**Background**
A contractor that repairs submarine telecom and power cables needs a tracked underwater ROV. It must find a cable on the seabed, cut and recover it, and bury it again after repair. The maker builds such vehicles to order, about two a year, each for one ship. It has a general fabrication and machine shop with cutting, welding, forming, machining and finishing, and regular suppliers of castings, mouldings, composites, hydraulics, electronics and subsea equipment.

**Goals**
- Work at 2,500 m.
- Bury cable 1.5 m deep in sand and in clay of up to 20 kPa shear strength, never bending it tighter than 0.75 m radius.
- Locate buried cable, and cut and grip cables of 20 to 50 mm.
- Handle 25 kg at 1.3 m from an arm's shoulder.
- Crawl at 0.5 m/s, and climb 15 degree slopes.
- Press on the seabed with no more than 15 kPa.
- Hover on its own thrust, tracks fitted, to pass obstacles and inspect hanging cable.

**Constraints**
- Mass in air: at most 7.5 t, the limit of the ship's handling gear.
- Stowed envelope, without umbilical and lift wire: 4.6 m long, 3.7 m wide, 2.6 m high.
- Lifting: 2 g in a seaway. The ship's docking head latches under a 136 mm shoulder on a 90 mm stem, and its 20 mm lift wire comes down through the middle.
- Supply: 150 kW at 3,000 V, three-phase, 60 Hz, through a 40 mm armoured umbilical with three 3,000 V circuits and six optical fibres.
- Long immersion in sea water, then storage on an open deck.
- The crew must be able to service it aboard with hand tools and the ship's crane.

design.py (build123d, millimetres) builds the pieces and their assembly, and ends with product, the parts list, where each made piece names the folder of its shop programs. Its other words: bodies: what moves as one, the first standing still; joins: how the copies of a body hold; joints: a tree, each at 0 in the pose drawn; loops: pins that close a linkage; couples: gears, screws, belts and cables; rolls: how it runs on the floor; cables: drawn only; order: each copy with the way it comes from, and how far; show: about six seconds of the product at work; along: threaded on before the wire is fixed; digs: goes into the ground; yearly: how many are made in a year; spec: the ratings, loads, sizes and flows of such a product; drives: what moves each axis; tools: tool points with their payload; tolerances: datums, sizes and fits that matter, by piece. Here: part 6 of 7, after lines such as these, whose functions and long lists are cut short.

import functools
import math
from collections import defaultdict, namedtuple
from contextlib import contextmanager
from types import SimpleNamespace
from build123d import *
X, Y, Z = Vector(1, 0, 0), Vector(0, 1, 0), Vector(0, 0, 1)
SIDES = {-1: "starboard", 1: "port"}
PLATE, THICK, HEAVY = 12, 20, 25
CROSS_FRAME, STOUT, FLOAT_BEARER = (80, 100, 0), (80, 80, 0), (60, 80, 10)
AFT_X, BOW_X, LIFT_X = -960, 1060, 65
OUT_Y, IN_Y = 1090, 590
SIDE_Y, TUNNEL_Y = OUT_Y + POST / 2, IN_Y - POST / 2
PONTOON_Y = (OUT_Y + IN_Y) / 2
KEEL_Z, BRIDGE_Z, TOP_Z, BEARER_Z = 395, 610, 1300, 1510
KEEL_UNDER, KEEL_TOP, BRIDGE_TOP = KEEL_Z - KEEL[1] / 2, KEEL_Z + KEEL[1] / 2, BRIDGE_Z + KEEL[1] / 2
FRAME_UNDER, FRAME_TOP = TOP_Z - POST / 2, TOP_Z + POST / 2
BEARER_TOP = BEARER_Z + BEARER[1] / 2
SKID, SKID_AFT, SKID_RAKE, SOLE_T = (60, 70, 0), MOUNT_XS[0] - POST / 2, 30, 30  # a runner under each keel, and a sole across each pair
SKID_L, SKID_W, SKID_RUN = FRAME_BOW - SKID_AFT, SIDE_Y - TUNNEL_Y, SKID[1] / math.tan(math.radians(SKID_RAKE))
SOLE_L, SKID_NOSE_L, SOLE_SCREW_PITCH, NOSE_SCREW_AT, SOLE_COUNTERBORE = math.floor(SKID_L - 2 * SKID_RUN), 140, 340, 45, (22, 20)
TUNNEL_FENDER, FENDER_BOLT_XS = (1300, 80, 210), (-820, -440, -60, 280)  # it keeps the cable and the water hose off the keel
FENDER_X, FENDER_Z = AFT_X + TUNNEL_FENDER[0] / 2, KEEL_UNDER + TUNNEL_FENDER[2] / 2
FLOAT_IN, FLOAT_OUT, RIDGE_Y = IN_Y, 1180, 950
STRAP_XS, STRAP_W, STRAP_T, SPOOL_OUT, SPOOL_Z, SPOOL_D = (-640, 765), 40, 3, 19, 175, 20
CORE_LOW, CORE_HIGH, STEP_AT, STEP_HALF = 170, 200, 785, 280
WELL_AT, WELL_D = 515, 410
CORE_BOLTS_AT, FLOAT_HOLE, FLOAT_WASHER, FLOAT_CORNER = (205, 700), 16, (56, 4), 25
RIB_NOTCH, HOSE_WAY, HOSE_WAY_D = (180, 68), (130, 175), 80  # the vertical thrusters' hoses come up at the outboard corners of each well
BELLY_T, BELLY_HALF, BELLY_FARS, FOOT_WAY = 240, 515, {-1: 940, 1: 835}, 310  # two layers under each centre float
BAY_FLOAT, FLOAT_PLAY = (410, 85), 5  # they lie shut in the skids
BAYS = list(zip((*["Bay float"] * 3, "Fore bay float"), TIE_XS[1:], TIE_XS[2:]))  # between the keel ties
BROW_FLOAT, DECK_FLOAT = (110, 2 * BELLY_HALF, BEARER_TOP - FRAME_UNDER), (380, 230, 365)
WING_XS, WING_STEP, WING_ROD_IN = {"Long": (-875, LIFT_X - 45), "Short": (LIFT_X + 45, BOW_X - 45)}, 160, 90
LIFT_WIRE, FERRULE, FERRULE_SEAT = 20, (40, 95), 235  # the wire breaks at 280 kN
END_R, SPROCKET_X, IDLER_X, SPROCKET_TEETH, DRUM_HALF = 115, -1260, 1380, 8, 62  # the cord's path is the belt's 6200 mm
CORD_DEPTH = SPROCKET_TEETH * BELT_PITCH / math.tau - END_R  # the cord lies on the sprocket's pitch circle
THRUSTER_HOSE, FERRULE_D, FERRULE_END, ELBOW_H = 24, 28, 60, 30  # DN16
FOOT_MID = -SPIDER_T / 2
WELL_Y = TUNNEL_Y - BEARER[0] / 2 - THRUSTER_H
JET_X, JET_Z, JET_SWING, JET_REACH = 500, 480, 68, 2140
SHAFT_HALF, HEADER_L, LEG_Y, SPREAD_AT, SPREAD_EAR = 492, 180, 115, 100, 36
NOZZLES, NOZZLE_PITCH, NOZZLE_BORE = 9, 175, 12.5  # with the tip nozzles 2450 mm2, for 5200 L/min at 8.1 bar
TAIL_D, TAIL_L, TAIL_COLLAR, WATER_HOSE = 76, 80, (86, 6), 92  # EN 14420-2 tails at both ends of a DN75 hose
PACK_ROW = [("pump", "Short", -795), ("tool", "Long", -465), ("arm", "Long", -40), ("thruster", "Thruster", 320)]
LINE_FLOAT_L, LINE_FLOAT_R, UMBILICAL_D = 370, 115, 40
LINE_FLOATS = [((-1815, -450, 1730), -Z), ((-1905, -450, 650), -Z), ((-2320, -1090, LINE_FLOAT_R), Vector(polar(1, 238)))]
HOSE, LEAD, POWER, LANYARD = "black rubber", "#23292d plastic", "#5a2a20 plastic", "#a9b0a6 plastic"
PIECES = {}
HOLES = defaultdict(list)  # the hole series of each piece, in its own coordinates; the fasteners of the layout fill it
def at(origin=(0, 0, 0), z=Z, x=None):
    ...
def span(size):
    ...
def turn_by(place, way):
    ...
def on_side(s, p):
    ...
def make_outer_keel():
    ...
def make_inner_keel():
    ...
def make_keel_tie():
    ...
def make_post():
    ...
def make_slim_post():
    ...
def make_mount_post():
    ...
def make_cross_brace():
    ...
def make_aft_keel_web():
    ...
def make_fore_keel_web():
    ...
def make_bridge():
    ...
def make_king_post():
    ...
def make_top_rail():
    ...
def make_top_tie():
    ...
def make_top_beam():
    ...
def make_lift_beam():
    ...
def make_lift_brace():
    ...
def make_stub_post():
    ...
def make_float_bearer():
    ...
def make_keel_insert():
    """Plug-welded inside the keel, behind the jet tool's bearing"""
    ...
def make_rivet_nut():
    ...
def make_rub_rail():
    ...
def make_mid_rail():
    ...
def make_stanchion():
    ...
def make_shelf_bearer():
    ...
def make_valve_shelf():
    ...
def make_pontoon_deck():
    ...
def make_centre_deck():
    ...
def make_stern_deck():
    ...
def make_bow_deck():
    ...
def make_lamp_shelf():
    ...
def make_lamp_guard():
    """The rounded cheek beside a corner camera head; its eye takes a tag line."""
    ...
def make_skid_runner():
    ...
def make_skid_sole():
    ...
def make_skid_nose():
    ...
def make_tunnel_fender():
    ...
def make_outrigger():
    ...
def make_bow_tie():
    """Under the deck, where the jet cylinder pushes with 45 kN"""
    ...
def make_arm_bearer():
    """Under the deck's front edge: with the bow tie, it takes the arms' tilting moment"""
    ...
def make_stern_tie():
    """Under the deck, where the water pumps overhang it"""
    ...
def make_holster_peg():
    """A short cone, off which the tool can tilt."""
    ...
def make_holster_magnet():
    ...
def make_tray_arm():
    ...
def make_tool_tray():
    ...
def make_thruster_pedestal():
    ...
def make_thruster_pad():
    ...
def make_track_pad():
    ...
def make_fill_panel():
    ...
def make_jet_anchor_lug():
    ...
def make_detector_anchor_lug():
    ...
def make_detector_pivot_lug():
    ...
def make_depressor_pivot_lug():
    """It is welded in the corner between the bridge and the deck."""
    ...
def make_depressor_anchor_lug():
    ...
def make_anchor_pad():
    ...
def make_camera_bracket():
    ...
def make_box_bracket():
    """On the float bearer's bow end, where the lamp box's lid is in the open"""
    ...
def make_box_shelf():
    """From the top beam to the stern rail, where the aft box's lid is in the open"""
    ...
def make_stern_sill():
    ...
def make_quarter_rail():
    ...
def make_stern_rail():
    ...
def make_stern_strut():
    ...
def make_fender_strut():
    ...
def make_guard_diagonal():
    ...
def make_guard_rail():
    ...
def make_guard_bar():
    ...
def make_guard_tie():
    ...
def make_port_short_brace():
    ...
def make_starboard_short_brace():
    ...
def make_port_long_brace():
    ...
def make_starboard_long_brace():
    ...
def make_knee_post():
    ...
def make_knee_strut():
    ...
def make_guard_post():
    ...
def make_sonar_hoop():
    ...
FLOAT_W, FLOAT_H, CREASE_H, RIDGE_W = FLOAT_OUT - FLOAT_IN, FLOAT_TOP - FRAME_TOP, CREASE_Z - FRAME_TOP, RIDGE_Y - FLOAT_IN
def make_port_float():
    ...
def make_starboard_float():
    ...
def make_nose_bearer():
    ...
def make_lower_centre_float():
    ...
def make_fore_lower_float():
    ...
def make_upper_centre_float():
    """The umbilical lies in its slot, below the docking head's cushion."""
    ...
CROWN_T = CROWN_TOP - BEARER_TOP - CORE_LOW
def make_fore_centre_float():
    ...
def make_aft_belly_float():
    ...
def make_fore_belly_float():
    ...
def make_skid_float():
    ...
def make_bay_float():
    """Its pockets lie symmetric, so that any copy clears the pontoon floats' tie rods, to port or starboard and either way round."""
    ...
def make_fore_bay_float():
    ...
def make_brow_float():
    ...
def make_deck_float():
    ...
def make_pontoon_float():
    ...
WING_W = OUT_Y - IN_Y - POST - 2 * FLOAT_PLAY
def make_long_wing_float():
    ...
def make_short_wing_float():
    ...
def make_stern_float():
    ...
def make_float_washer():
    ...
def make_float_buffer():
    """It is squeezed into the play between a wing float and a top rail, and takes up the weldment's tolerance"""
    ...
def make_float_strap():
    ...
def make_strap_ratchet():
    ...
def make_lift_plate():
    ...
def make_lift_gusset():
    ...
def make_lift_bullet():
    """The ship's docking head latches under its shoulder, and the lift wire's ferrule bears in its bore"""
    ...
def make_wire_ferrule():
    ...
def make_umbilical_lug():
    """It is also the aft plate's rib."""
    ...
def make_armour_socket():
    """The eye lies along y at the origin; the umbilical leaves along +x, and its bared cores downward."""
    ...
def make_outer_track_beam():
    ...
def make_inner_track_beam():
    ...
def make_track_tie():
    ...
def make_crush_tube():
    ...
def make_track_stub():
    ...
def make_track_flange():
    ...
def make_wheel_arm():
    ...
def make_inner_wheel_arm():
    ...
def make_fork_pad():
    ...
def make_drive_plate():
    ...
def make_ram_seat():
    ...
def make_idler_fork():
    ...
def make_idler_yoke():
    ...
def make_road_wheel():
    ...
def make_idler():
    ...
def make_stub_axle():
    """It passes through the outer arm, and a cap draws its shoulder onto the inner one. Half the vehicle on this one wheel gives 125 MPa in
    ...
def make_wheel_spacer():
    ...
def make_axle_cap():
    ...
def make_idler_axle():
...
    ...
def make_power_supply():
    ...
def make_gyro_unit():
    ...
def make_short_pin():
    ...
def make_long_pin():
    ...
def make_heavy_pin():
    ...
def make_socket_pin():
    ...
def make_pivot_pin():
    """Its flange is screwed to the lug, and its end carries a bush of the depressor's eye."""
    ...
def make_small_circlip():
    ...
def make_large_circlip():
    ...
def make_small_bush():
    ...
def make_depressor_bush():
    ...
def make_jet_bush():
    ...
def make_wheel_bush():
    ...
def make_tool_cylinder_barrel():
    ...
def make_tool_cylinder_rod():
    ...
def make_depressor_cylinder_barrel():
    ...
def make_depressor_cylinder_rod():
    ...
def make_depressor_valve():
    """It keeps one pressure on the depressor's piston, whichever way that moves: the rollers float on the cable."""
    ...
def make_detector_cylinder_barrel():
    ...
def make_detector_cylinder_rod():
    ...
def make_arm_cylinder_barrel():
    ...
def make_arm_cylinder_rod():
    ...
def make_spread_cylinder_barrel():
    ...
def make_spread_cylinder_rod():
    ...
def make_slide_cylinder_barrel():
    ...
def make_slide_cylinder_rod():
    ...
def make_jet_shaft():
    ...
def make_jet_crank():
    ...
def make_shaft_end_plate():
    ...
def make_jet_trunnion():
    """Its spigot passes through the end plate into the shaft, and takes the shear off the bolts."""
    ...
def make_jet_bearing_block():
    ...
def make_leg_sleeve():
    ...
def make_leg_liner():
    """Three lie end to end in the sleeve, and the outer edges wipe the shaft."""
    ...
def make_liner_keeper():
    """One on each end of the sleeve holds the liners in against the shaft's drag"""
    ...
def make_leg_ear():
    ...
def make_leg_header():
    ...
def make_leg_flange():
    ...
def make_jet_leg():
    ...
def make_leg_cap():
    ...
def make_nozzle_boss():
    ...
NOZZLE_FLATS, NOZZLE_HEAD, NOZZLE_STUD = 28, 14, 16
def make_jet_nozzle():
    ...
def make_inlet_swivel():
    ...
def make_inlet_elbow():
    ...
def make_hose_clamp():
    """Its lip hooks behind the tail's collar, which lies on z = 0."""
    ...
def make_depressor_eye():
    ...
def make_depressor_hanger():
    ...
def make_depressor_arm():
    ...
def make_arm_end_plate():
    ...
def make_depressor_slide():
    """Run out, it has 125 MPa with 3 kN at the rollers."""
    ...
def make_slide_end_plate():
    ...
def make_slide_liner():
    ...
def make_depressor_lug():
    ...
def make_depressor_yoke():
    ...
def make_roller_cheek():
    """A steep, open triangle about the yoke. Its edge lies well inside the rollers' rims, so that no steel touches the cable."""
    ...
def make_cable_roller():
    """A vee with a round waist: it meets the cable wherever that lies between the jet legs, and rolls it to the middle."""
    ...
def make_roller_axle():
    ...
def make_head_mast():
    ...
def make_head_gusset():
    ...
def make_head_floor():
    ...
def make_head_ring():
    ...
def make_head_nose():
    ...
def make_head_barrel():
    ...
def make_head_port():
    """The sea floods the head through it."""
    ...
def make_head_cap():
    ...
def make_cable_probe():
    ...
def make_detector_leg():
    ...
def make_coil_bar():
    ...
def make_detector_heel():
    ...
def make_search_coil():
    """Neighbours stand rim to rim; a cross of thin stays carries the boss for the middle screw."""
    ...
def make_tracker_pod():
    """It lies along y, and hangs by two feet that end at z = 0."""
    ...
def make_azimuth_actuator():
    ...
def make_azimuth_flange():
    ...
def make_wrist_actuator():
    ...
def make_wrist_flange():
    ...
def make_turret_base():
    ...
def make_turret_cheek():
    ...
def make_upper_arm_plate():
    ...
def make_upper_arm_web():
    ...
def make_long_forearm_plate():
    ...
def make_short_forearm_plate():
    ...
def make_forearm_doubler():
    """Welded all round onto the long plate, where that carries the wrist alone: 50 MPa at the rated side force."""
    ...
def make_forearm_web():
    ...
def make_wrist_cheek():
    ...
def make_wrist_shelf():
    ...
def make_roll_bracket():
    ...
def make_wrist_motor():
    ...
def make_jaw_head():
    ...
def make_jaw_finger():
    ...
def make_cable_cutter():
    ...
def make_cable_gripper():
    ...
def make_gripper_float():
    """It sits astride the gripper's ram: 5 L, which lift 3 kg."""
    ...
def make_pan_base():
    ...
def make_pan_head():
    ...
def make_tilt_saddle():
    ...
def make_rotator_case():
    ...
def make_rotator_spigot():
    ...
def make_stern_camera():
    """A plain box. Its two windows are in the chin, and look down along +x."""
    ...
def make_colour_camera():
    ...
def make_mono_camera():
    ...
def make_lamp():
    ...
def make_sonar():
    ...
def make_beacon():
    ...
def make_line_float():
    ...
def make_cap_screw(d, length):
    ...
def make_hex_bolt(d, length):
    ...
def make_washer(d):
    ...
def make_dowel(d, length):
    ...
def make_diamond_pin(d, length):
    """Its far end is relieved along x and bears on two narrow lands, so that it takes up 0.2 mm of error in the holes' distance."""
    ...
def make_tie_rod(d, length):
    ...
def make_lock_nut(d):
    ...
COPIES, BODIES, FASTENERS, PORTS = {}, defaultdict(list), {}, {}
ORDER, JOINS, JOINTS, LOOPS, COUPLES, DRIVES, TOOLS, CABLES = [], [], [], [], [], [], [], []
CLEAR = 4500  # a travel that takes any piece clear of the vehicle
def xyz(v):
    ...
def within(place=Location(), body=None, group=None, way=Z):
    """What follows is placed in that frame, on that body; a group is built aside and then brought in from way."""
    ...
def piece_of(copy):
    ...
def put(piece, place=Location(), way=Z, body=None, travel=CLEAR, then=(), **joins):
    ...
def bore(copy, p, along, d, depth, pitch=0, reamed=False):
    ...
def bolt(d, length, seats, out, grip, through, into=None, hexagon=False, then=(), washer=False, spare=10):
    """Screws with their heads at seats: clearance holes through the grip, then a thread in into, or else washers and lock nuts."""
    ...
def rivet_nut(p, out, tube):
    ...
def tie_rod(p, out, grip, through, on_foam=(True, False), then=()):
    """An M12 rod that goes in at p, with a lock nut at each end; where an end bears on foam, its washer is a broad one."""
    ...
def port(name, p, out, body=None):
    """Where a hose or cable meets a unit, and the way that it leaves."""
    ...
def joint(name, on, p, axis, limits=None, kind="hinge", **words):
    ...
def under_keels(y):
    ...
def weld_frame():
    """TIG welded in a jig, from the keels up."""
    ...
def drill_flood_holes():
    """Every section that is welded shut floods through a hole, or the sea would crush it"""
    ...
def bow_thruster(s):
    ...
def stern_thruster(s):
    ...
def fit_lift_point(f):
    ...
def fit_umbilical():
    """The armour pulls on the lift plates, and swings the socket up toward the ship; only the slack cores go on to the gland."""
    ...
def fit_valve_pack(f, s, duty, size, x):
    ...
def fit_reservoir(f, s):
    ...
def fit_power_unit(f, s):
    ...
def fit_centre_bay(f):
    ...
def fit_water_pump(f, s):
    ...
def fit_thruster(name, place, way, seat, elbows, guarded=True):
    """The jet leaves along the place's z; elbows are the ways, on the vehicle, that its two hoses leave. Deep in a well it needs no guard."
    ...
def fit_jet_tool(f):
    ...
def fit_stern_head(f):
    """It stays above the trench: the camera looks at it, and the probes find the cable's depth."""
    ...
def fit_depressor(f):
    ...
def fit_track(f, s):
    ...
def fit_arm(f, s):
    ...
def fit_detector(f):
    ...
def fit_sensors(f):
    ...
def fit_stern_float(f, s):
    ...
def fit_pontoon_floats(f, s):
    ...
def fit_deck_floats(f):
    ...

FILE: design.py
def fit_sole(f, s, piece, place, xs):
    """A wear plate under both runners, about the middle of its upper face; its screws are sunk."""
    with within(place):
        sole, (d, sunk) = put(piece, Pos(0, 0, -SOLE_T / 2), -Z), SOLE_COUNTERBORE
        for y in span(SKID_W - SKID[0]):
            for x in xs:
                bore(sole, (x, y, -SOLE_T), Z, d, sunk)
            runner = f.runner[s, math.copysign(1, turn_by(place, Y * y).Y)]
            bolt(10, 30, [(x, y, sunk - SOLE_T) for x in xs], -Z, SOLE_T - sunk, [sole], runner, washer=True)


def fit_skid(f, s):
    """The foam is bonded into one, and is shut in by keels, ties, runners and sole."""
    with within(group=f"{SIDES[s]} skid float", way=-Z):
        base = put("Skid float", under_keels(s * PONTOON_Y))
        for piece, aft, ahead in BAYS:
            put(piece, Pos((aft + ahead) / 2, s * PONTOON_Y, KEEL_UNDER + BAY_FLOAT[1] / 2), glue=[base])
    middle = Pos(SKID_AFT + SKID_L / 2, s * PONTOON_Y, KEEL_UNDER - SKID[1])
    fit_sole(f, s, "Skid sole", middle, [k * SOLE_SCREW_PITCH for k in range(-2, 3)])
    for turn in (0, 180):
        rake = middle * Rot(0, 0, turn) * Pos(SKID_L / 2 - SKID_RUN, 0, 0) * Rot(0, -SKID_RAKE, 0)
        fit_sole(f, s, "Skid nose", rake * Pos(SKID_NOSE_L / 2, 0, 0), [NOSE_SCREW_AT - SKID_NOSE_L / 2])


def fit_tunnel_fender(f, s):
    thick = TUNNEL_FENDER[1]
    nuts = {x: rivet_nut((x, s * TUNNEL_Y, KEEL_Z), Y * -s, f.keel[s, IN_Y]) for x in FENDER_BOLT_XS}
    put("Tunnel fender", Pos(FENDER_X, s * (TUNNEL_Y - thick / 2), FENDER_Z), -Z)
    for x, nut in nuts.items():
        bolt(10, 100, [(x, s * (TUNNEL_Y - thick), KEEL_Z)], Y * -s, thick, [], nut, True, washer=True)


def fit_floats(f):
    for s in SIDES:
        for size, (aft, ahead) in WING_XS.items():
            wing = put(f"{size} wing float", Pos((aft + ahead) / 2, s * (PONTOON_Y - WING_W / 2), TOP_Z) * Rot(0, 0, 90 - 90 * s), [Z * 360, Y * s * CLEAR])
            for x in (aft + WING_ROD_IN, ahead - WING_ROD_IN):
                for k in (-1, 1):
                    put("Float buffer", at((x, s * PONTOON_Y + k * WING_W / 2, TOP_Z), Y * k), [Z * 200, Y * s * CLEAR])
                tie_rod((x, s * SIDE_Y, TOP_Z), Y * s, SIDE_Y - TUNNEL_Y, [f.rail[s, OUT_Y], wing, f.rail[s, IN_Y]], (False, False))
    for s, side in SIDES.items():
        block = put(f"{side.capitalize()} float", Pos(0, s * FLOAT_IN, FRAME_TOP), Y * s)
        for x in STRAP_XS:
            eyes = [(Vector(x, s * SIDE_Y, TOP_Z), Y * s, OUT_Y), (Vector(x, s * TUNNEL_Y, TOP_Z), Y * -s, IN_Y)]
            nuts = [rivet_nut(p, out, f.rail[s, y]) for p, out, y in eyes]
            with within(Pos(x, s * FLOAT_IN, FRAME_TOP) * Rot(0, 0, 90 - 90 * s)):
                ratchet = put("Strap ratchet", Pos(0, FLOAT_W, SPOOL_Z), Y)
                strap = put("Float strap", way="tied", tie=[block, ratchet])
            for (p, out, _), nut in zip(eyes, nuts):
                bolt(10, 20, [p + out * STRAP_T], out, STRAP_T, [strap], nut, then=[out * 120], washer=True)
    for e, end, low, top, t in ((-1, "Aft", "Lower centre float", "Upper centre float", CORE_HIGH), (1, "Fore", "Fore lower float", "Fore centre float", CROWN_T)):
        with within(Pos(LIFT_X, 0, BEARER_TOP) * Rot(0, 0, 90 - 90 * e)):
            with within(group=f"{end.lower()} centre floats"):  # bonded into one
                layers = [put(f"{end} belly float", Pos(0, 0, -1.5 * BELLY_T))]
                for piece, z in ((f"{end} belly float", -BELLY_T / 2), (low, CORE_LOW / 2), (top, CORE_LOW + t / 2)):
                    layers.append(put(piece, Pos(0, 0, z), glue=layers[-1:]))
                if e > 0:
                    put("Brow float", Pos(BELLY_FARS[e] + BROW_FLOAT[0] / 2, 0, -BROW_FLOAT[2] / 2), X, glue=layers[1:3])
            for x in CORE_BOLTS_AT:
                for s in SIDES:
                    tie_rod((x, e * s * TUNNEL_Y, CORE_LOW + t), Z, CORE_LOW + t + FLOAT_BEARER[1], [*layers[2:], f.bearer[s]])


def fit_line_floats():
    """They are clamped on the umbilical: those that hang swing with it, and the one on deck rocks."""
    for k, (p, way) in enumerate(LINE_FLOATS, 1):
        name, p, half = f"line float {k}", Vector(p), way * (LINE_FLOAT_L / 2)
        put("Line float", at(p, -way), -X, name)
        joint(name, "frame", p - half, -way, (-5, 5), "ball" if way.Z else "hinge", slack=True)
        port(f"{name} top", p - half, way)
        port(f"{name} foot", p + half, way, name)
    port("surface", p + half * 3.5 + Z * (UMBILICAL_D / 2 - p.Z), -way)

def build_vehicle():
    f = weld_frame()
    drill_flood_holes()
    fit_lift_point(f)
    for s, side in SIDES.items():
        for duty, size, x in PACK_ROW:
            fit_valve_pack(f, s, duty, size, x)
        fit_reservoir(f, s)
        fit_pontoon_floats(f, s)
        fit_power_unit(f, s)
        fit_thruster(f"{side} bow thruster", bow_thruster(s), [Z * 60, X * CLEAR], f.pedestal[s], [Z, Z])
    fit_centre_bay(f)
    for s in SIDES:
        fit_stern_float(f, s)
    fit_deck_floats(f)
    for s, side in SIDES.items():
        fit_thruster(f"{side} stern thruster", stern_thruster(s), [Z * -30, Vector(-1, s, 0) * CLEAR], f.hanger[s], [Z, Z])
        fit_water_pump(f, s)
        fit_tunnel_fender(f, s)
    fit_stern_head(f)
    fit_depressor(f)
    fit_jet_tool(f)
    for s, side in SIDES.items():
        for e, end in ((-1, "aft"), (1, "fore")):
            place = at((LIFT_X + e * WELL_AT, s * WELL_Y, BEARER_Z + FOOT_MID), -Z, X * s)  # inlet up: running ahead, it lifts
            fit_thruster(f"{side} {end} vertical thruster", place, Z, f.bearer[s], [Vector(k * HOSE_WAY[0], HOSE_WAY[1]) * s for k in (-1, 1)], False)
    fit_sensors(f)
    for s in SIDES:
        fit_track(f, s)
        fit_arm(f, s)
        fit_skid(f, s)
    fit_detector(f)
    fit_floats(f)
    fit_umbilical()
    fit_line_floats()
    for name, entry in PIECES.items():
        if "bought" in entry:
            tapped = [{"male": False, "d": h.d, "pitch": h.pitch, "from": list(h.at), "to": xyz(Vector(h.at) + Vector(h.along) * h.depth)} for h in HOLES[name] if h.pitch]
            if tapped:
                entry["threads"] = entry.get("threads", []) + tapped


build_vehicle()


def copies(part, name=None):
    return [place * part for copy, place in COPIES.items() if piece_of(copy) == (name or part.label)]


# ================================================================ hoses and cables
port("strap tail", (-640, -1200, 1430), -Z)
port("track beam", (-540, -1595, 400), -Y)

# From, to, diameter, finish, and the points where it is tied. {} stands for each side, with the points mirrored for starboard.
# A name among the points is the body that carries those after it
ROUTES = [
    # Lift wire, umbilical, and the tail of the aft strap, which is tied off on the track
    ("lift wire", "crane", LIFT_WIRE, "steel"),
    ("cores", "umbilical", 30, HOSE, (-425, 15, 1115), (-515, -15, 980), (-490, -150, 710)),  # an untied service loop, 1260 mm long, of which the upright socket needs 950
    ("armour", "surface", UMBILICAL_D, HOSE, (-980, -125, 1980), (-1405, -320, 1985), (-1705, -425, 2075), PORTS["line float 1 top"], PORTS["line float 1 foot"], (-1850, -450, 1190),
     PORTS["line float 2 top"], PORTS["line float 2 foot"], (-1975, -545, 225), PORTS["line float 3 top"], PORTS["line float 3 foot"]),
    ("strap tail", "track beam", 14, LANYARD, (-640, -1210, 1150), (-530, -1400, 800), (-510, -1650, 590), (-530, -1660, 450)),
    # Jetting water: each hose hangs in a free bight, of which the full swing takes up 95 mm out of 155
    ("{} discharge", "{} jet inlet", WATER_HOSE, HOSE, (-500, 340, 175)),
    # Oil: reservoir, pump, delivery pipe, filter, then the water pump or the row of valve packs, and back.
    # The hoses are SAE 100R17, for 210 bar: DN16 may bend to R100, DN19 to R120 and DN25 to R150, and they lie at R125, R150 and R170 or more
    ("{} reservoir outlet", "{} pump inlet", 50, HOSE),
    ("{} filter branch", "{} water pump feed", 28, HOSE, (-360, 510, 655), (-945, 520, 805)),
    ("{} water pump return", "{} reservoir return", 28, HOSE, (-905, 540, 825)),
    ("{} filter outlet", "{} thruster pack pressure in", 36, HOSE, (220, 1065, 610)),
    ("{} thruster pack return in", "{} reservoir inlet", 36, HOSE, (235, 1100, 715), (90, 1095, 640), (-40, 1080, 665), (-260, 965, 890), (-370, 920, 910)),
    # To and from each thruster
    ("{} thruster pack 1A", "{} stern thruster A", THRUSTER_HOSE, HOSE, (195, 720, 970), (55, 730, 860), (-225, 875, 940), (-635, 830, 1175), (-865, 865, 1225)),
    ("{} thruster pack 1B", "{} stern thruster B", THRUSTER_HOSE, HOSE, (180, 690, 925), (5, 650, 880), (-295, 800, 905), (-485, 815, 1165), (-915, 925, 1200)),
    ("{} thruster pack 2A", "{} aft vertical thruster A", THRUSTER_HOSE, HOSE, (230, 705, 1020), (20, 650, 910), (-375, 620, 945), (-550, 480, 1200), (-580, 475, 1610), (-560, 420, 1715)),
    ("{} thruster pack 2B", "{} aft vertical thruster B", THRUSTER_HOSE, HOSE, (270, 725, 980), (60, 505, 905), (-205, 535, 965), (-345, 490, 1160), (-310, 480, 1545), (-340, 435, 1705)),
    ("{} thruster pack 3A", "{} fore vertical thruster A", THRUSTER_HOSE, HOSE, (370, 700, 1130), (445, 505, 1300), (445, 470, 1640), (480, 415, 1725)),
    ("{} thruster pack 3B", "{} fore vertical thruster B", THRUSTER_HOSE, HOSE, (420, 650, 1055), (530, 555, 1205), (685, 490, 1470), (710, 465, 1630), (685, 415, 1720)),
    ("{} thruster pack 4A", "{} bow thruster A", THRUSTER_HOSE, HOSE, (1215, 640, 1060)),
    ("{} thruster pack 4B", "{} bow thruster B", THRUSTER_HOSE, HOSE, (1225, 630, 1020)),
    ("{} pump pack 1", "{} water pump pilot", 10, HOSE, (-890, 790, 1020), (-910, 440, 980)),
    ("{} pump pack 2", "{} track", 20, HOSE, (-925, 725, 835), (-1015, 725, 450)),
    ("{} pump pack 4", "{} pump pilot", 10, HOSE, (-510, 860, 1010)),
    ("{} arm pack 8", "{} azimuth", 24, HOSE, (325, 715, 1080), (680, 530, 1020), (890, 200, 980), (1205, 15, 870)),
    ("{} tool pack 9", "{} jet spread", 12, HOSE, (-240, 795, 880), (-50, 740, 830), (255, 640, 985), (415, 590, 925), "jet swing", (600, 455, 570)),
    ("{} tool pack 10", "{} tool", 14, HOSE, (200, 935, 910), (955, 1070, 950)),
    ("port tool pack 7", "jet swing cylinder", 14, HOSE, (-195, 710, 850), (40, 765, 890), (470, 585, 905), (635, 245, 870)),
    ("starboard tool pack 7", "detector cylinder", 12, HOSE, (-25, -830, 925), (1125, -635, 1000), "detector cylinder", (1390, -550, 950)),
    ("port tool pack 4", "depressor valve in", 14, HOSE, (-460, 755, 955)),
    ("depressor valve out", "depressor cylinder", 14, HOSE, "depressor cylinder", (-330, 80, 745)),
    ("starboard tool pack 4", "depressor slide", 12, HOSE, (-370, -800, 975), (205, -615, 775), (410, -420, 650), (455, -260, 630), "depressor", (330, -35, 520)),
    # Along each arm
    ("{} azimuth out", "{} shoulder cylinder", 12, HOSE, (1400, 400, 800), "{} azimuth", (1545, 375, 860), "{} shoulder cylinder", (1660, 280, 915)),
    ("{} turret", "{} elbow cylinder", 12, HOSE, "{} azimuth", (1340, 350, 900), "{} shoulder", (1390, 300, 1090), (1560, 240, 1330)),
    ("{} elbow cylinder", "{} wrist pitch", 10, HOSE, "{} elbow cylinder", (1680, 230, 1450), "{} elbow", (1820, 230, 1520), (1920, 230, 1390), (1900, 230, 1150), (1920, 230, 990)),
    ("starboard wrist pitch", "starboard wrist yaw", 8, HOSE, "starboard elbow", (1910, -275, 890), "starboard wrist pitch", (1850, -320, 825)),
    ("starboard wrist yaw", "starboard wrist roll", 8, HOSE, "starboard wrist pitch", (1855, -320, 775), "starboard wrist yaw", (1905, -275, 720)),
    ("port wrist pitch", "port wrist yaw", 8, HOSE, "port elbow", (1910, 185, 890), "port wrist pitch", (1850, 140, 825)),
    ("port wrist yaw", "port wrist roll", 8, HOSE, "port wrist pitch", (1855, 140, 775), "port wrist yaw", (1905, 185, 720)),
    # Case drains; they also hold the thrusters' housings and the tracks' gearboxes above the sea's pressure
    ("{} pump drain", "{} pump drain end", 16, HOSE, (-680, 835, 1030)),
    ("{} water pump drain", "{} water pump drain end", 16, HOSE, (-855, 585, 980)),
    ("{} track drain", "{} track drain end", 10, HOSE, (-1125, 830, 420), (-1010, 765, 460), (-975, 805, 695), (-920, 725, 915)),
    ("{} stern thruster drain", "{} stern thruster drain end", 10, HOSE, (-980, 870, 1130), (-880, 835, 1075)),
    ("{} aft vertical thruster drain", "{} aft vertical thruster drain end", 10, HOSE, (-555, 475, 1535), (-605, 525, 1280), (-705, 560, 1045)),
    ("{} fore vertical thruster drain", "{} fore vertical thruster drain end", 10, HOSE, (485, 465, 1555), (455, 495, 1465), (375, 550, 1235), (105, 695, 930), (-285, 795, 920)),
    ("{} bow thruster drain", "{} bow thruster drain end", 10, HOSE, (205, 685, 825), (60, 785, 845), (-205, 810, 855), (-330, 840, 885)),
    # Speed pickups, position transducers and level sensors
    ("{} track pickup", "{} pump pack sensor 1", 6, LEAD, (-1115, 790, 450), (-1020, 710, 460), (-950, 700, 865), (-995, 800, 1010), (-840, 835, 1095)),
    ("{} jet spread transducer", "{} tool pack sensor 1", 6, LEAD, "jet swing", (590, 490, 570), "frame", (475, 575, 825), (310, 665, 860), (75, 755, 930), (-170, 840, 1035), (-390, 845, 1110)),
    ("jet swing cylinder transducer", "port tool pack sensor 2", 6, LEAD, (705, 85, 835), (455, 415, 1000), (140, 750, 1040), (-245, 865, 1060)),
    ("depressor cylinder transducer", "starboard tool pack sensor 2", 6, LEAD, "depressor cylinder", (-315, -130, 880), "frame", (-375, -590, 900), (-435, -785, 980), (-410, -835, 1065)),
    ("depressor slide transducer", "starboard thruster pack sensor 1", 6, LEAD, "depressor", (295, -30, 530), "frame", (360, -115, 660), (370, -400, 760), (280, -655, 880)),
    ("depressor load", "port thruster pack sensor 1", 6, LEAD, (-75, 290, 875), (15, 620, 970), (95, 720, 1055)),
    ("{} compensator 3 level", "{} pump pack sensor 2", 6, LEAD, (-790, 590, 1055), (-885, 635, 1060), (-905, 705, 1065), (-900, 775, 1085)),
    ("{} compensator 2 level", "{} arm pack sensor 1", 6, LEAD, (-475, 535, 1020), (-235, 745, 915), (-110, 785, 950)),
    ("{} compensator 1 level", "{} arm pack sensor 2", 6, LEAD, (-605, 325, 1015), (-290, 810, 945)),
    # Compensation
    ("{} compensator 3", "{} motor oil", 10, HOSE, (-200, 765, 900)),
    ("{} compensator 2", "{} aft box a", 10, HOSE, (-665, 345, 1005), (-1275, 265, 1055), (-1450, 275, 1245), (-1445, 320, 1365)),
    ("port compensator 1", "transformer oil", 10, HOSE, (-545, 75, 970), (515, 235, 1055), (780, 245, 1045)),
    ("transformer oil out", "termination box a", 10, HOSE, (950, 180, 910), (455, -45, 815), (-190, -85, 830)),
    ("starboard compensator 1", "starboard bow box d", 10, HOSE, (-530, -50, 1025), (-130, -60, 1045), (360, -75, 815)),
    ("starboard bow box c", "port bow box c", 10, HOSE, (880, 0, 870)),
    ("{} bow box g", "{} lamp box b", 10, HOSE, (985, 535, 1030), (1100, 480, 1175), (1220, 345, 1300)),
    ("fill panel 1", "starboard compensator 1 fill", 8, HOSE, (-690, -980, 720), (-700, -460, 730)),
    ("fill panel 2", "starboard compensator 2 fill", 8, HOSE, (-695, -975, 735), (-685, -540, 765)),
    ("fill panel 3", "starboard compensator 3 fill", 8, HOSE, (-700, -970, 780), (-670, -870, 780), (-690, -620, 780)),
    ("fill panel 4", "port compensator 1 fill", 8, HOSE, (-705, -990, 875), (-670, -65, 810)),
    ("fill panel 5", "port compensator 2 fill", 8, HOSE, (-750, -885, 880), (-685, -10, 830)),
    ("fill panel 6", "port compensator 3 fill", 8, HOSE, (-800, -1095, 895), (-770, -905, 930), (-660, 140, 795)),
    # Power and fibres
    ("termination box e", "starboard motor", 22, POWER, (880, -290, 1030)),
    ("termination box h", "port motor", 22, POWER, (475, 160, 920), (535, 315, 950)),
    ("termination box g", "transformer in", 16, POWER, (750, -40, 820)),
    ("termination box f", "starboard pod e", 10, LEAD, (420, -295, 815)),
    ("transformer out", "port pod e", 16, POWER, (530, 325, 1020)),
    ("port pod f", "starboard pod f", 14, LEAD, (515, -185, 785)),
    # From the pods to the junction boxes, and on to the loads
    ("{} pod h", "{} bow box h", 12, LEAD, (590, 600, 750)),
    ("{} pod g", "{} lamp box d", 14, LEAD, (520, 410, 985), (1210, 270, 1200)),
    ("{} pod c", "{} aft box b", 12, LEAD, (-350, 395, 935), (-595, 370, 1040), (-1295, 310, 1060), (-1485, 305, 1250), (-1460, 395, 1360)),
    ("{} aft box e", "{} pump pack", 10, LEAD, (-910, 400, 1370), (-905, 570, 1240), (-915, 720, 1185), (-905, 780, 1165)),
    ("{} aft box f", "{} tool pack", 10, LEAD, (-905, 445, 1365), (-885, 560, 1245), (-855, 835, 1175), (-565, 810, 1155)),
    ("{} aft box g", "{} arm pack", 10, LEAD, (-880, 510, 1305), (-795, 545, 1210), (-535, 625, 990), (-345, 770, 980), (-240, 845, 985), (-125, 815, 1065)),
    ("{} aft box h", "{} thruster pack", 10, LEAD, (-805, 555, 1380), (-620, 530, 1325), (-275, 650, 965), (-50, 850, 970), (50, 845, 1055)),
    ("{} aft box c", "{} oil level", 8, LEAD, (-1445, 430, 1355), (-1490, 445, 1210), (-1430, 470, 1165), (-1275, 515, 1085), (-1045, 620, 990), (-895, 695, 940), (-845, 755, 960)),
    ("{} aft box d", "{} stern lamp", 8, LEAD, (-1495, 470, 1365), (-1455, 440, 1250), (-1320, 520, 1250)),
    ("{} lamp box e", "{} bow lamp 1", 8, LEAD, (1150, 785, 1470), (1125, 560, 1370), (1065, 410, 1355)),
    ("{} lamp box f", "{} bow lamp 2", 8, LEAD, (1100, 770, 1400), (1065, 710, 1365)),
    ("{} bow box b", "{} tool lamp", 8, LEAD, (950, 100, 665), (1010, 125, 555), (1165, 200, 555)),
    ("{} lamp box h", "{} pan", 10, LEAD, (1180, 800, 1410), (1215, 825, 1350)),
    ("starboard lamp box c", "centre pan", 10, LEAD, (1210, -240, 1370)),
    ("starboard lamp box a", "bow camera", 8, LEAD, (1045, -135, 1420)),
    ("port lamp box a", "sonar", 8, LEAD),
    ("port bow box a", "tool camera", 8, LEAD, (1020, 105, 555), (1155, 100, 560)),
    ("starboard bow box e", "supply tracker socket", 10, LEAD, (1010, -545, 515)),
    ("{} tracker socket", "{} coil", 10, LEAD, (1440, 320, 550), (1520, 385, 610), (1550, 410, 760), "detector", (1640, 430, 950), (1660, 480, 1200), (1660, 560, 1480)),
    ("centre tracker socket", "centre coil", 10, LEAD, (1410, 360, 550), (1500, 405, 600), (1520, 420, 770), "detector", (1610, 420, 950), (1610, 450, 1300), (1640, 300, 1530),
     (1660, 120, 1540)),
    # The stern head
    ("starboard pod a", "stern rotator", 12, LEAD, (-345, -330, 910), (-645, -230, 1030), (-1135, -70, 1050), (-1530, 50, 1060), (-1865, 70, 1070), (-1970, 70, 1065)),
    # From tee to tee, under the valve shelf
    *[(f"{{}} {ahead[0]} pack {line} out", f"{{}} {aft[0]} pack {line} in", 25, HOSE) for aft, ahead in zip(PACK_ROW, PACK_ROW[1:]) for line in ("pressure", "return")],
]


def lay(s, start, end, d, finish, *ties):
    first, last, body = PORTS[start.format(SIDES[s])], PORTS[end.format(SIDES[s])], "frame"
    stops, guided = [(first[0], Vector(first[1]))], {}
    for tie in ties:
        if isinstance(tie, str):
            body = tie.format(SIDES[s])
        elif isinstance(tie, list):
            guided[len(stops) - 1] = tie
            stops.append((tie[0], Vector(tie[1])))
        else:
            stops.append((body, on_side(s, Vector(tie))))
    stops.append((last[0], Vector(last[1])))
    between = [[on, xyz(p), xyz(((p - a).normalized() + (b - p).normalized()).normalized())] for (_, a), (on, p), (_, b) in zip(stops, stops[1:], stops[2:])]
    CABLES.append({"d": d, "finish": finish, "through": [first, *[guided.get(k, stop) for k, stop in enumerate(between)], [*last[:2], xyz(-Vector(last[2]))]]})


for route in ROUTES:
    for s in SIDES if "{}" in route[0] else [1]:
        lay(s, *route)


if __name__ == "__main__":
    assembly = Compound(children=[
        *copies(make_inner_keel()),  # Inner keel
        *copies(make_keel_insert()),  # Keel insert
        *copies(make_keel_tie()),  # Keel tie
        *copies(make_outer_keel()),  # Outer keel
        *copies(make_post()),  # Post
        *copies(make_mount_post()),  # Mount post
        *copies(make_slim_post()),  # Slim post
        *copies(make_aft_keel_web()),  # Aft keel web
        *copies(make_fore_keel_web()),  # Fore keel web
        *copies(make_cross_brace()),  # Cross brace
        *copies(make_pontoon_deck()),  # Pontoon deck
        *copies(make_lift_brace()),  # Lift brace
        *copies(make_thruster_pedestal()),  # Thruster pedestal
        *copies(make_thruster_pad()),  # Thruster pad
        *copies(make_track_pad()),  # Track pad
        *copies(make_skid_runner()),  # Skid runner
        *copies(make_bridge()),  # Bridge
        *copies(make_king_post()),  # King post
        *copies(make_anchor_pad()),  # Anchor pad
        *copies(make_stern_sill()),  # Stern sill
        *copies(make_outrigger()),  # Outrigger
        *copies(make_stern_tie()),  # Stern tie
        *copies(make_bow_tie()),  # Bow tie
        *copies(make_arm_bearer()),  # Arm bearer
        *copies(make_stern_deck()),  # Stern deck
        *copies(make_bow_deck()),  # Bow deck
        *copies(make_depressor_anchor_lug()),  # Depressor anchor lug
        *copies(make_jet_anchor_lug()),  # Jet anchor lug
        *copies(make_detector_anchor_lug()),  # Detector anchor lug
        *copies(make_detector_pivot_lug()),  # Detector pivot lug
        *copies(make_centre_deck()),  # Centre deck
        *copies(make_depressor_pivot_lug()),  # Depressor pivot lug
        *copies(make_camera_bracket()),  # Camera bracket
        *copies(make_rub_rail()),  # Rub rail
        *copies(make_stanchion()),  # Stanchion
        *copies(make_mid_rail()),  # Mid rail
        *copies(make_fill_panel()),  # Fill panel
        *copies(make_shelf_bearer()),  # Shelf bearer
        *copies(make_valve_shelf()),  # Valve shelf
        *copies(make_lift_beam()),  # Lift beam
        *copies(make_top_rail()),  # Top rail
        *copies(make_top_tie()),  # Top tie
        *copies(make_nose_bearer()),  # Nose bearer
        *copies(make_top_beam()),  # Top beam
        *copies(make_lamp_shelf()),  # Lamp shelf
        *copies(make_lamp_guard()),  # Lamp guard
        *copies(make_stub_post()),  # Stub post
        *copies(make_float_bearer()),  # Float bearer
        *copies(make_box_bracket()),  # Box bracket
        *copies(make_tray_arm()),  # Tray arm
        *copies(make_tool_tray()),  # Tool tray
        *copies(make_sonar_hoop()),  # Sonar hoop
        *copies(make_quarter_rail()),  # Quarter rail
        *copies(make_stern_strut()),  # Stern strut
        *copies(make_stern_rail()),  # Stern rail
        *copies(make_fender_strut()),  # Fender strut
        *copies(make_box_shelf()),  # Box shelf
        *copies(make_guard_diagonal()),  # Guard diagonal
        *copies(make_starboard_short_brace()),  # Starboard short brace
        *copies(make_starboard_long_brace()),  # Starboard long brace
        *copies(make_knee_strut()),  # Knee strut
        *copies(make_knee_post()),  # Knee post
        *copies(make_guard_post()),  # Guard post
        *copies(make_guard_rail()),  # Guard rail
        *copies(make_port_short_brace()),  # Port short brace
        *copies(make_port_long_brace()),  # Port long brace
        *copies(make_guard_bar()),  # Guard bar
        *copies(make_guard_tie()),  # Guard tie
        *copies(make_lift_plate()),  # Lift plate
        *copies(make_umbilical_lug()),  # Umbilical lug
        *copies(make_lift_gusset()),  # Lift gusset
        *copies(make_lift_bullet()),  # Lift bullet
        *copies(make_wire_ferrule()),  # Wire ferrule
        *copies(make_short_manifold()),  # Short manifold
        *copies(make_short_valve_stack()),  # Short valve stack
        *copies(make_water_probe()),  # Water probe
        *copies(make_short_driver_board()),  # Short driver board
        *copies(make_short_gasket()),  # Short gasket
        *copies(make_short_cover()),  # Short cover
        *copies(make_hose_connector()),  # Hose connector
        *copies(make_oil_plug()),  # Oil plug
        *copies(make_relief_valve()),  # Relief valve
        *copies(make_short_coupling_plate()),  # Short coupling plate
        *copies(make_gallery_plug()),  # Gallery plug
        *copies(make_header_elbow()),  # Header elbow
        *copies(make_long_manifold()),  # Long manifold
        *copies(make_long_valve_stack()),  # Long valve stack
        *copies(make_long_driver_board()),  # Long driver board
        *copies(make_long_gasket()),  # Long gasket
        *copies(make_long_cover()),  # Long cover
        *copies(make_long_coupling_plate()),  # Long coupling plate
        *copies(make_header_tee()),  # Header tee
        *copies(make_thruster_manifold()),  # Thruster manifold
        *copies(make_thruster_valve_stack()),  # Thruster valve stack
        *copies(make_thruster_gasket()),  # Thruster gasket
        *copies(make_thruster_cover()),  # Thruster cover
        *copies(make_hose_end()),  # Hose end
        *copies(make_feed_hose_end()),  # Feed hose end
        *copies(make_reservoir()),  # Reservoir
        *copies(make_suction_tail()),  # Suction tail
        *copies(make_pontoon_float()),  # Pontoon float
        *copies(make_float_washer()),  # Float washer
        *copies(make_oil_filter()),  # Oil filter
        *copies(make_power_motor()),  # Power motor
        *copies(make_power_motor_shaft()),  # Power motor shaft
        *copies(make_main_pump()),  # Main pump
        *copies(make_main_pump_shaft()),  # Main pump shaft
        *copies(make_pipe_coupling()),  # Pipe coupling
        *copies(make_delivery_pipe()),  # Delivery pipe
        *copies(make_thruster_spider()),  # Thruster spider
        *copies(make_thruster_foot()),  # Thruster foot
        *copies(make_thruster_motor()),  # Thruster motor
        *copies(make_thruster_shaft()),  # Thruster shaft
        *copies(make_propeller()),  # Propeller
        *copies(make_propeller_washer()),  # Propeller washer
        *copies(make_thruster_duct()),  # Thruster duct
        *copies(make_thruster_guard()),  # Thruster guard
        *copies(make_hose_elbow()),  # Hose elbow
        *copies(make_pod_tube()),  # Pod tube
        *copies(make_pod_saddle()),  # Pod saddle
        *copies(make_pod_cap()),  # Pod cap
        *copies(make_pod_seal()),  # Pod seal
        *copies(make_bulkhead_connector()),  # Bulkhead connector
        *copies(make_depth_sensor()),  # Depth sensor
        *copies(make_pod_chassis()),  # Pod chassis
        *copies(make_standoff()),  # Standoff
        *copies(make_controller_board()),  # Controller board
        *copies(make_gyro_unit()),  # Gyro unit
        *copies(make_pod_key()),  # Pod key
        *copies(make_supply_connector()),  # Supply connector
        *copies(make_fibre_connector()),  # Fibre connector
        *copies(make_power_supply()),  # Power supply
        *copies(make_termination_box()),  # Termination box
        *copies(make_earth_strap()),  # Earth strap
        *copies(make_power_terminal_rail()),  # Power terminal rail
        *copies(make_lid_seal()),  # Lid seal
        *copies(make_junction_lid()),  # Junction lid
        *copies(make_lid_frame()),  # Lid frame
        *copies(make_umbilical_gland()),  # Umbilical gland
        *copies(make_power_connector()),  # Power connector
        *copies(make_junction_box()),  # Junction box
        *copies(make_terminal_rail()),  # Terminal rail
        *copies(make_compensator()),  # Compensator
        *copies(make_transformer()),  # Transformer
        *copies(make_fill_coupling()),  # Fill coupling
        *copies(make_stern_float()),  # Stern float
        *copies(make_deck_float()),  # Deck float
        *copies(make_starboard_water_pump()),  # Starboard water pump
        *copies(make_starboard_impeller()),  # Starboard impeller
        *copies(make_hose_clamp()),  # Hose clamp
        *copies(make_port_water_pump()),  # Port water pump
        *copies(make_port_impeller()),  # Port impeller
        *copies(make_head_mast()),  # Head mast
        *copies(make_head_floor()),  # Head floor
        *copies(make_head_ring()),  # Head ring
        *copies(make_head_gusset()),  # Head gusset
        *copies(make_head_nose()),  # Head nose
        *copies(make_head_barrel()),  # Head barrel
        *copies(make_head_port()),  # Head port
        *copies(make_cable_probe()),  # Cable probe
        *copies(make_head_cap()),  # Head cap
        *copies(make_rotator_case()),  # Rotator case
        *copies(make_rotator_spigot()),  # Rotator spigot
        *copies(make_stern_camera()),  # Stern camera
        *copies(make_mono_camera()),  # Mono camera
        *copies(make_lamp()),  # Lamp
        *copies(make_depressor_arm()),  # Depressor arm
        *copies(make_arm_end_plate()),  # Arm end plate
        *copies(make_depressor_hanger()),  # Depressor hanger
        *copies(make_depressor_eye()),  # Depressor eye
        *copies(make_depressor_lug()),  # Depressor lug
        *copies(make_depressor_bush()),  # Depressor bush
        *copies(make_slide_liner()),  # Slide liner
        *copies(make_depressor_slide()),  # Depressor slide
        *copies(make_slide_end_plate()),  # Slide end plate
        *copies(make_depressor_yoke()),  # Depressor yoke
        *copies(make_roller_cheek()),  # Roller cheek
        *copies(make_cable_roller()),  # Cable roller
        *copies(make_roller_axle()),  # Roller axle
        *copies(make_slide_cylinder_barrel()),  # Slide cylinder barrel
        *copies(make_slide_cylinder_rod()),  # Slide cylinder rod
        *copies(make_pivot_pin()),  # Pivot pin
        *copies(make_depressor_cylinder_barrel()),  # Depressor cylinder barrel
        *copies(make_depressor_cylinder_rod()),  # Depressor cylinder rod
        *copies(make_heavy_pin()),  # Heavy pin
        *copies(make_large_circlip()),  # Large circlip
        *copies(make_depressor_valve()),  # Depressor valve
        *copies(make_jet_shaft()),  # Jet shaft
        *copies(make_jet_crank()),  # Jet crank
        *copies(make_leg_sleeve()),  # Leg sleeve
        *copies(make_leg_ear()),  # Leg ear
        *copies(make_leg_header()),  # Leg header
        *copies(make_leg_flange()),  # Leg flange
        *copies(make_jet_leg()),  # Jet leg
        *copies(make_leg_cap()),  # Leg cap
        *copies(make_inlet_swivel()),  # Inlet swivel
        *copies(make_inlet_elbow()),  # Inlet elbow
        *copies(make_nozzle_boss()),  # Nozzle boss
        *copies(make_liner_keeper()),  # Liner keeper
        *copies(make_leg_liner()),  # Leg liner
        *copies(make_jet_nozzle()),  # Jet nozzle
        *copies(make_shaft_end_plate()),  # Shaft end plate
        *copies(make_jet_trunnion()),  # Jet trunnion
        *copies(make_spread_cylinder_barrel()),  # Spread cylinder barrel
        *copies(make_spread_cylinder_rod()),  # Spread cylinder rod
        *copies(make_jet_bearing_block()),  # Jet bearing block
        *copies(make_jet_bush()),  # Jet bush
        *copies(make_tool_cylinder_barrel()),  # Tool cylinder barrel
        *copies(make_tool_cylinder_rod()),  # Tool cylinder rod
        *copies(make_pan_base()),  # Pan base
        *copies(make_pan_head()),  # Pan head
        *copies(make_tilt_saddle()),  # Tilt saddle
        *copies(make_colour_camera()),  # Colour camera
        *copies(make_sonar()),  # Sonar
        *copies(make_beacon()),  # Beacon
        *copies(make_rivet_nut()),  # Rivet nut
        *copies(make_anode()),  # Anode
        *copies(make_holster_peg()),  # Holster peg
        *copies(make_holster_magnet()),  # Holster magnet
        *copies(make_cable_cutter()),  # Cable cutter
        *copies(make_cable_gripper()),  # Cable gripper
        *copies(make_gripper_float()),  # Gripper float
        *copies(make_inner_track_beam()),  # Inner track beam
        *copies(make_track_tie()),  # Track tie
        *copies(make_ram_seat()),  # Ram seat
        *copies(make_outer_track_beam()),  # Outer track beam
        *copies(make_crush_tube()),  # Crush tube
        *copies(make_fork_pad()),  # Fork pad
        *copies(make_inner_wheel_arm()),  # Inner wheel arm
        *copies(make_wheel_arm()),  # Wheel arm
        *copies(make_track_stub()),  # Track stub
        *copies(make_track_flange()),  # Track flange
        *copies(make_road_wheel()),  # Road wheel
        *copies(make_wheel_bush()),  # Wheel bush
        *copies(make_wheel_spacer()),  # Wheel spacer
        *copies(make_stub_axle()),  # Stub axle
        *copies(make_axle_cap()),  # Axle cap
        *copies(make_grease_ram_barrel()),  # Grease ram barrel
        *copies(make_grease_ram_rod()),  # Grease ram rod
        *copies(make_idler_yoke()),  # Idler yoke
        *copies(make_idler_fork()),  # Idler fork
        *copies(make_idler()),  # Idler
        *copies(make_idler_axle()),  # Idler axle
        *copies(make_idler_spacer()),  # Idler spacer
        *copies(make_drive_plate()),  # Drive plate
        *copies(make_track_drive()),  # Track drive
        *copies(make_track_drive_hub()),  # Track drive hub
        *copies(make_sprocket_drum()),  # Sprocket drum
        *copies(make_sprocket_disc()),  # Sprocket disc
        *copies(make_track_belt()),  # Track belt
        *copies(make_azimuth_actuator()),  # Azimuth actuator
        *copies(make_azimuth_flange()),  # Azimuth flange
        *copies(make_turret_base()),  # Turret base
        *copies(make_turret_cheek()),  # Turret cheek
        *copies(make_upper_arm_web()),  # Upper arm web
        *copies(make_upper_arm_plate()),  # Upper arm plate
        *copies(make_small_bush()),  # Small bush
        *copies(make_long_pin()),  # Long pin
        *copies(make_small_circlip()),  # Small circlip
        *copies(make_arm_cylinder_barrel()),  # Arm cylinder barrel
        *copies(make_arm_cylinder_rod()),  # Arm cylinder rod
        *copies(make_short_pin()),  # Short pin
        *copies(make_forearm_web()),  # Forearm web
        *copies(make_long_forearm_plate()),  # Long forearm plate
        *copies(make_forearm_doubler()),  # Forearm doubler
        *copies(make_short_forearm_plate()),  # Short forearm plate

        *copies(make_wrist_actuator()),  # Wrist actuator
        *copies(make_wrist_flange()),  # Wrist flange
        *copies(make_wrist_cheek()),  # Wrist cheek
        *copies(make_wrist_shelf()),  # Wrist shelf
        *copies(make_roll_bracket()),  # Roll bracket
        *copies(make_wrist_motor()),  # Wrist motor
        *copies(make_jaw_head()),  # Jaw head
        *copies(make_jaw_finger()),  # Jaw finger
        *copies(make_skid_float()),  # Skid float
        *copies(make_skid_sole()),  # Skid sole
        *copies(make_skid_nose()),  # Skid nose
        *copies(make_tunnel_fender()),  # Tunnel fender
        *copies(make_bay_float()),  # Bay float
        *copies(make_fore_bay_float()),  # Fore bay float
        *copies(make_tracker_pod()),  # Tracker pod
        *copies(make_detector_leg()),  # Detector leg
        *copies(make_coil_bar()),  # Coil bar
        *copies(make_search_coil()),  # Search coil
        *copies(make_detector_heel()),  # Detector heel
        *copies(make_detector_cylinder_barrel()),  # Detector cylinder barrel
        *copies(make_detector_cylinder_rod()),  # Detector cylinder rod
        *copies(make_long_wing_float()),  # Long wing float
        *copies(make_float_buffer()),  # Float buffer
        *copies(make_short_wing_float()),  # Short wing float
        *copies(make_starboard_float()),  # Starboard float
        *copies(make_strap_ratchet()),  # Strap ratchet
        *copies(make_float_strap()),  # Float strap
        *copies(make_port_float()),  # Port float
        *copies(make_aft_belly_float()),  # Aft belly float
        *copies(make_lower_centre_float()),  # Lower centre float
        *copies(make_upper_centre_float()),  # Upper centre float
        *copies(make_fore_belly_float()),  # Fore belly float
        *copies(make_fore_lower_float()),  # Fore lower float
        *copies(make_fore_centre_float()),  # Fore centre float
        *copies(make_brow_float()),  # Brow float
        *copies(make_armour_socket()),  # Armour socket
        *copies(make_socket_pin()),  # Socket pin
        *copies(make_line_float()),  # Line float
        *copies(make_cap_screw(3, 6), "Cap screw M3x6"),  # Cap screw M3x6
        *copies(make_cap_screw(3, 8), "Cap screw M3x8"),  # Cap screw M3x8
        *copies(make_cap_screw(6, 16), "Cap screw M6x16"),  # Cap screw M6x16
        *copies(make_cap_screw(6, 20), "Cap screw M6x20"),  # Cap screw M6x20
        *copies(make_cap_screw(6, 25), "Cap screw M6x25"),  # Cap screw M6x25
        *copies(make_cap_screw(6, 30), "Cap screw M6x30"),  # Cap screw M6x30
        *copies(make_cap_screw(6, 35), "Cap screw M6x35"),  # Cap screw M6x35
        *copies(make_cap_screw(6, 40), "Cap screw M6x40"),  # Cap screw M6x40
        *copies(make_cap_screw(6, 45), "Cap screw M6x45"),  # Cap screw M6x45
        *copies(make_cap_screw(6, 50), "Cap screw M6x50"),  # Cap screw M6x50
        *copies(make_cap_screw(6, 65), "Cap screw M6x65"),  # Cap screw M6x65
        *copies(make_cap_screw(8, 10), "Cap screw M8x10"),  # Cap screw M8x10
        *copies(make_cap_screw(8, 12), "Cap screw M8x12"),  # Cap screw M8x12
        *copies(make_cap_screw(8, 20), "Cap screw M8x20"),  # Cap screw M8x20
        *copies(make_cap_screw(8, 25), "Cap screw M8x25"),  # Cap screw M8x25
        *copies(make_cap_screw(8, 30), "Cap screw M8x30"),  # Cap screw M8x30
        *copies(make_cap_screw(8, 35), "Cap screw M8x35"),  # Cap screw M8x35
        *copies(make_cap_screw(8, 40), "Cap screw M8x40"),  # Cap screw M8x40
        *copies(make_cap_screw(8, 50), "Cap screw M8x50"),  # Cap screw M8x50
        *copies(make_cap_screw(8, 90), "Cap screw M8x90"),  # Cap screw M8x90
        *copies(make_cap_screw(10, 20), "Cap screw M10x20"),  # Cap screw M10x20
        *copies(make_cap_screw(10, 25), "Cap screw M10x25"),  # Cap screw M10x25
        *copies(make_cap_screw(10, 30), "Cap screw M10x30"),  # Cap screw M10x30
        *copies(make_cap_screw(10, 35), "Cap screw M10x35"),  # Cap screw M10x35
        *copies(make_cap_screw(12, 30), "Cap screw M12x30"),  # Cap screw M12x30
        *copies(make_cap_screw(12, 180), "Cap screw M12x180"),  # Cap screw M12x180
        *copies(make_cap_screw(20, 50), "Cap screw M20x50"),  # Cap screw M20x50
        *copies(make_diamond_pin(8, 18), "Diamond pin 8x18"),  # Diamond pin 8x18
        *copies(make_diamond_pin(8, 20), "Diamond pin 8x20"),  # Diamond pin 8x20
        *copies(make_diamond_pin(12, 24), "Diamond pin 12x24"),  # Diamond pin 12x24
        *copies(make_diamond_pin(16, 35), "Diamond pin 16x35"),  # Diamond pin 16x35
        *copies(make_diamond_pin(16, 50), "Diamond pin 16x50"),  # Diamond pin 16x50
        *copies(make_dowel(8, 12), "Dowel 8x12"),  # Dowel 8x12
        *copies(make_dowel(8, 18), "Dowel 8x18"),  # Dowel 8x18
        *copies(make_dowel(8, 20), "Dowel 8x20"),  # Dowel 8x20
        *copies(make_dowel(12, 24), "Dowel 12x24"),  # Dowel 12x24
        *copies(make_dowel(16, 35), "Dowel 16x35"),  # Dowel 16x35
        *copies(make_dowel(16, 50), "Dowel 16x50"),  # Dowel 16x50
        *copies(make_hex_bolt(6, 16), "Hex bolt M6x16"),  # Hex bolt M6x16
        *copies(make_hex_bolt(8, 30), "Hex bolt M8x30"),  # Hex bolt M8x30
        *copies(make_hex_bolt(10, 25), "Hex bolt M10x25"),  # Hex bolt M10x25
        *copies(make_hex_bolt(10, 40), "Hex bolt M10x40"),  # Hex bolt M10x40
        *copies(make_hex_bolt(10, 100), "Hex bolt M10x100"),  # Hex bolt M10x100
        *copies(make_hex_bolt(12, 30), "Hex bolt M12x30"),  # Hex bolt M12x30
        *copies(make_hex_bolt(12, 40), "Hex bolt M12x40"),  # Hex bolt M12x40
        *copies(make_hex_bolt(12, 110), "Hex bolt M12x110"),  # Hex bolt M12x110
        *copies(make_hex_bolt(16, 35), "Hex bolt M16x35"),  # Hex bolt M16x35
        *copies(make_hex_bolt(16, 40), "Hex bolt M16x40"),  # Hex bolt M16x40
        *copies(make_hex_bolt(16, 45), "Hex bolt M16x45"),  # Hex bolt M16x45
        *copies(make_hex_bolt(16, 55), "Hex bolt M16x55"),  # Hex bolt M16x55
        *copies(make_hex_bolt(16, 80), "Hex bolt M16x80"),  # Hex bolt M16x80
        *copies(make_hex_bolt(16, 120), "Hex bolt M16x120"),  # Hex bolt M16x120
        *copies(make_hex_bolt(20, 150), "Hex bolt M20x150"),  # Hex bolt M20x150
        *copies(make_lock_nut(10), "Lock nut M10"),  # Lock nut M10
        *copies(make_lock_nut(12), "Lock nut M12"),  # Lock nut M12
        *copies(make_lock_nut(16), "Lock nut M16"),  # Lock nut M16
        *copies(make_lock_nut(20), "Lock nut M20"),  # Lock nut M20
        *copies(make_tie_rod(12, 420), "Tie rod M12x420"),  # Tie rod M12x420
        *copies(make_tie_rod(12, 430), "Tie rod M12x430"),  # Tie rod M12x430
        *copies(make_tie_rod(12, 480), "Tie rod M12x480"),  # Tie rod M12x480
        *copies(make_tie_rod(12, 500), "Tie rod M12x500"),  # Tie rod M12x500
        *copies(make_tie_rod(12, 540), "Tie rod M12x540"),  # Tie rod M12x540
        *copies(make_tie_rod(12, 630), "Tie rod M12x630"),  # Tie rod M12x630
        *copies(make_washer(8), "Washer M8"),  # Washer M8
        *copies(make_washer(10), "Washer M10"),  # Washer M10
        *copies(make_washer(12), "Washer M12"),  # Washer M12
        *copies(make_washer(16), "Washer M16"),  # Washer M16
        *copies(make_washer(20), "Washer M20"),  # Washer M20
    ])

ROTORS = [d["joint"] for d in DRIVES if d["joint"].endswith(("thruster", "water pump", "power unit"))]


def both(moves):
    return {f"{side} {name}": value for side in SIDES.values() for name, value in moves.items()}


def scene(number, crawled, moves):
    turned_by = round(math.degrees(crawled / (END_R + CORD_DEPTH)))
    rotors = {name: 900 * (min(number, 2) if "thruster" in name else number - ("water" in name)) for name in ROTORS}
    swivels = both({"jet swivel": moves["jet swing"]}) if "jet swing" in moves else {}
    return {"move": {**rotors, **swivels, **both({"track": turned_by}), "roll": crawled, **moves}, "seconds": 1.5}


def jet_water(s, side):
    """From a leg's hose tail to its tip nozzle."""
    x, y, z = PORTS[f"{side} jet inlet"][1]
    return {"of": "water", "bar": 8.1, "in": [x + 5, y, z], "out": [JET_X - JET_REACH - PLATE - NOZZLE_HEAD + 3, s * LEG_Y, JET_Z], "bore": NOZZLE_BORE - 2}


product = {
    "name": "Tracked cable-burial ROV",
    "yearly": 2,

    "pieces": PIECES,
    "bodies": dict(BODIES),
    "joins": JOINS,
    "joints": JOINTS,
    "loops": LOOPS,
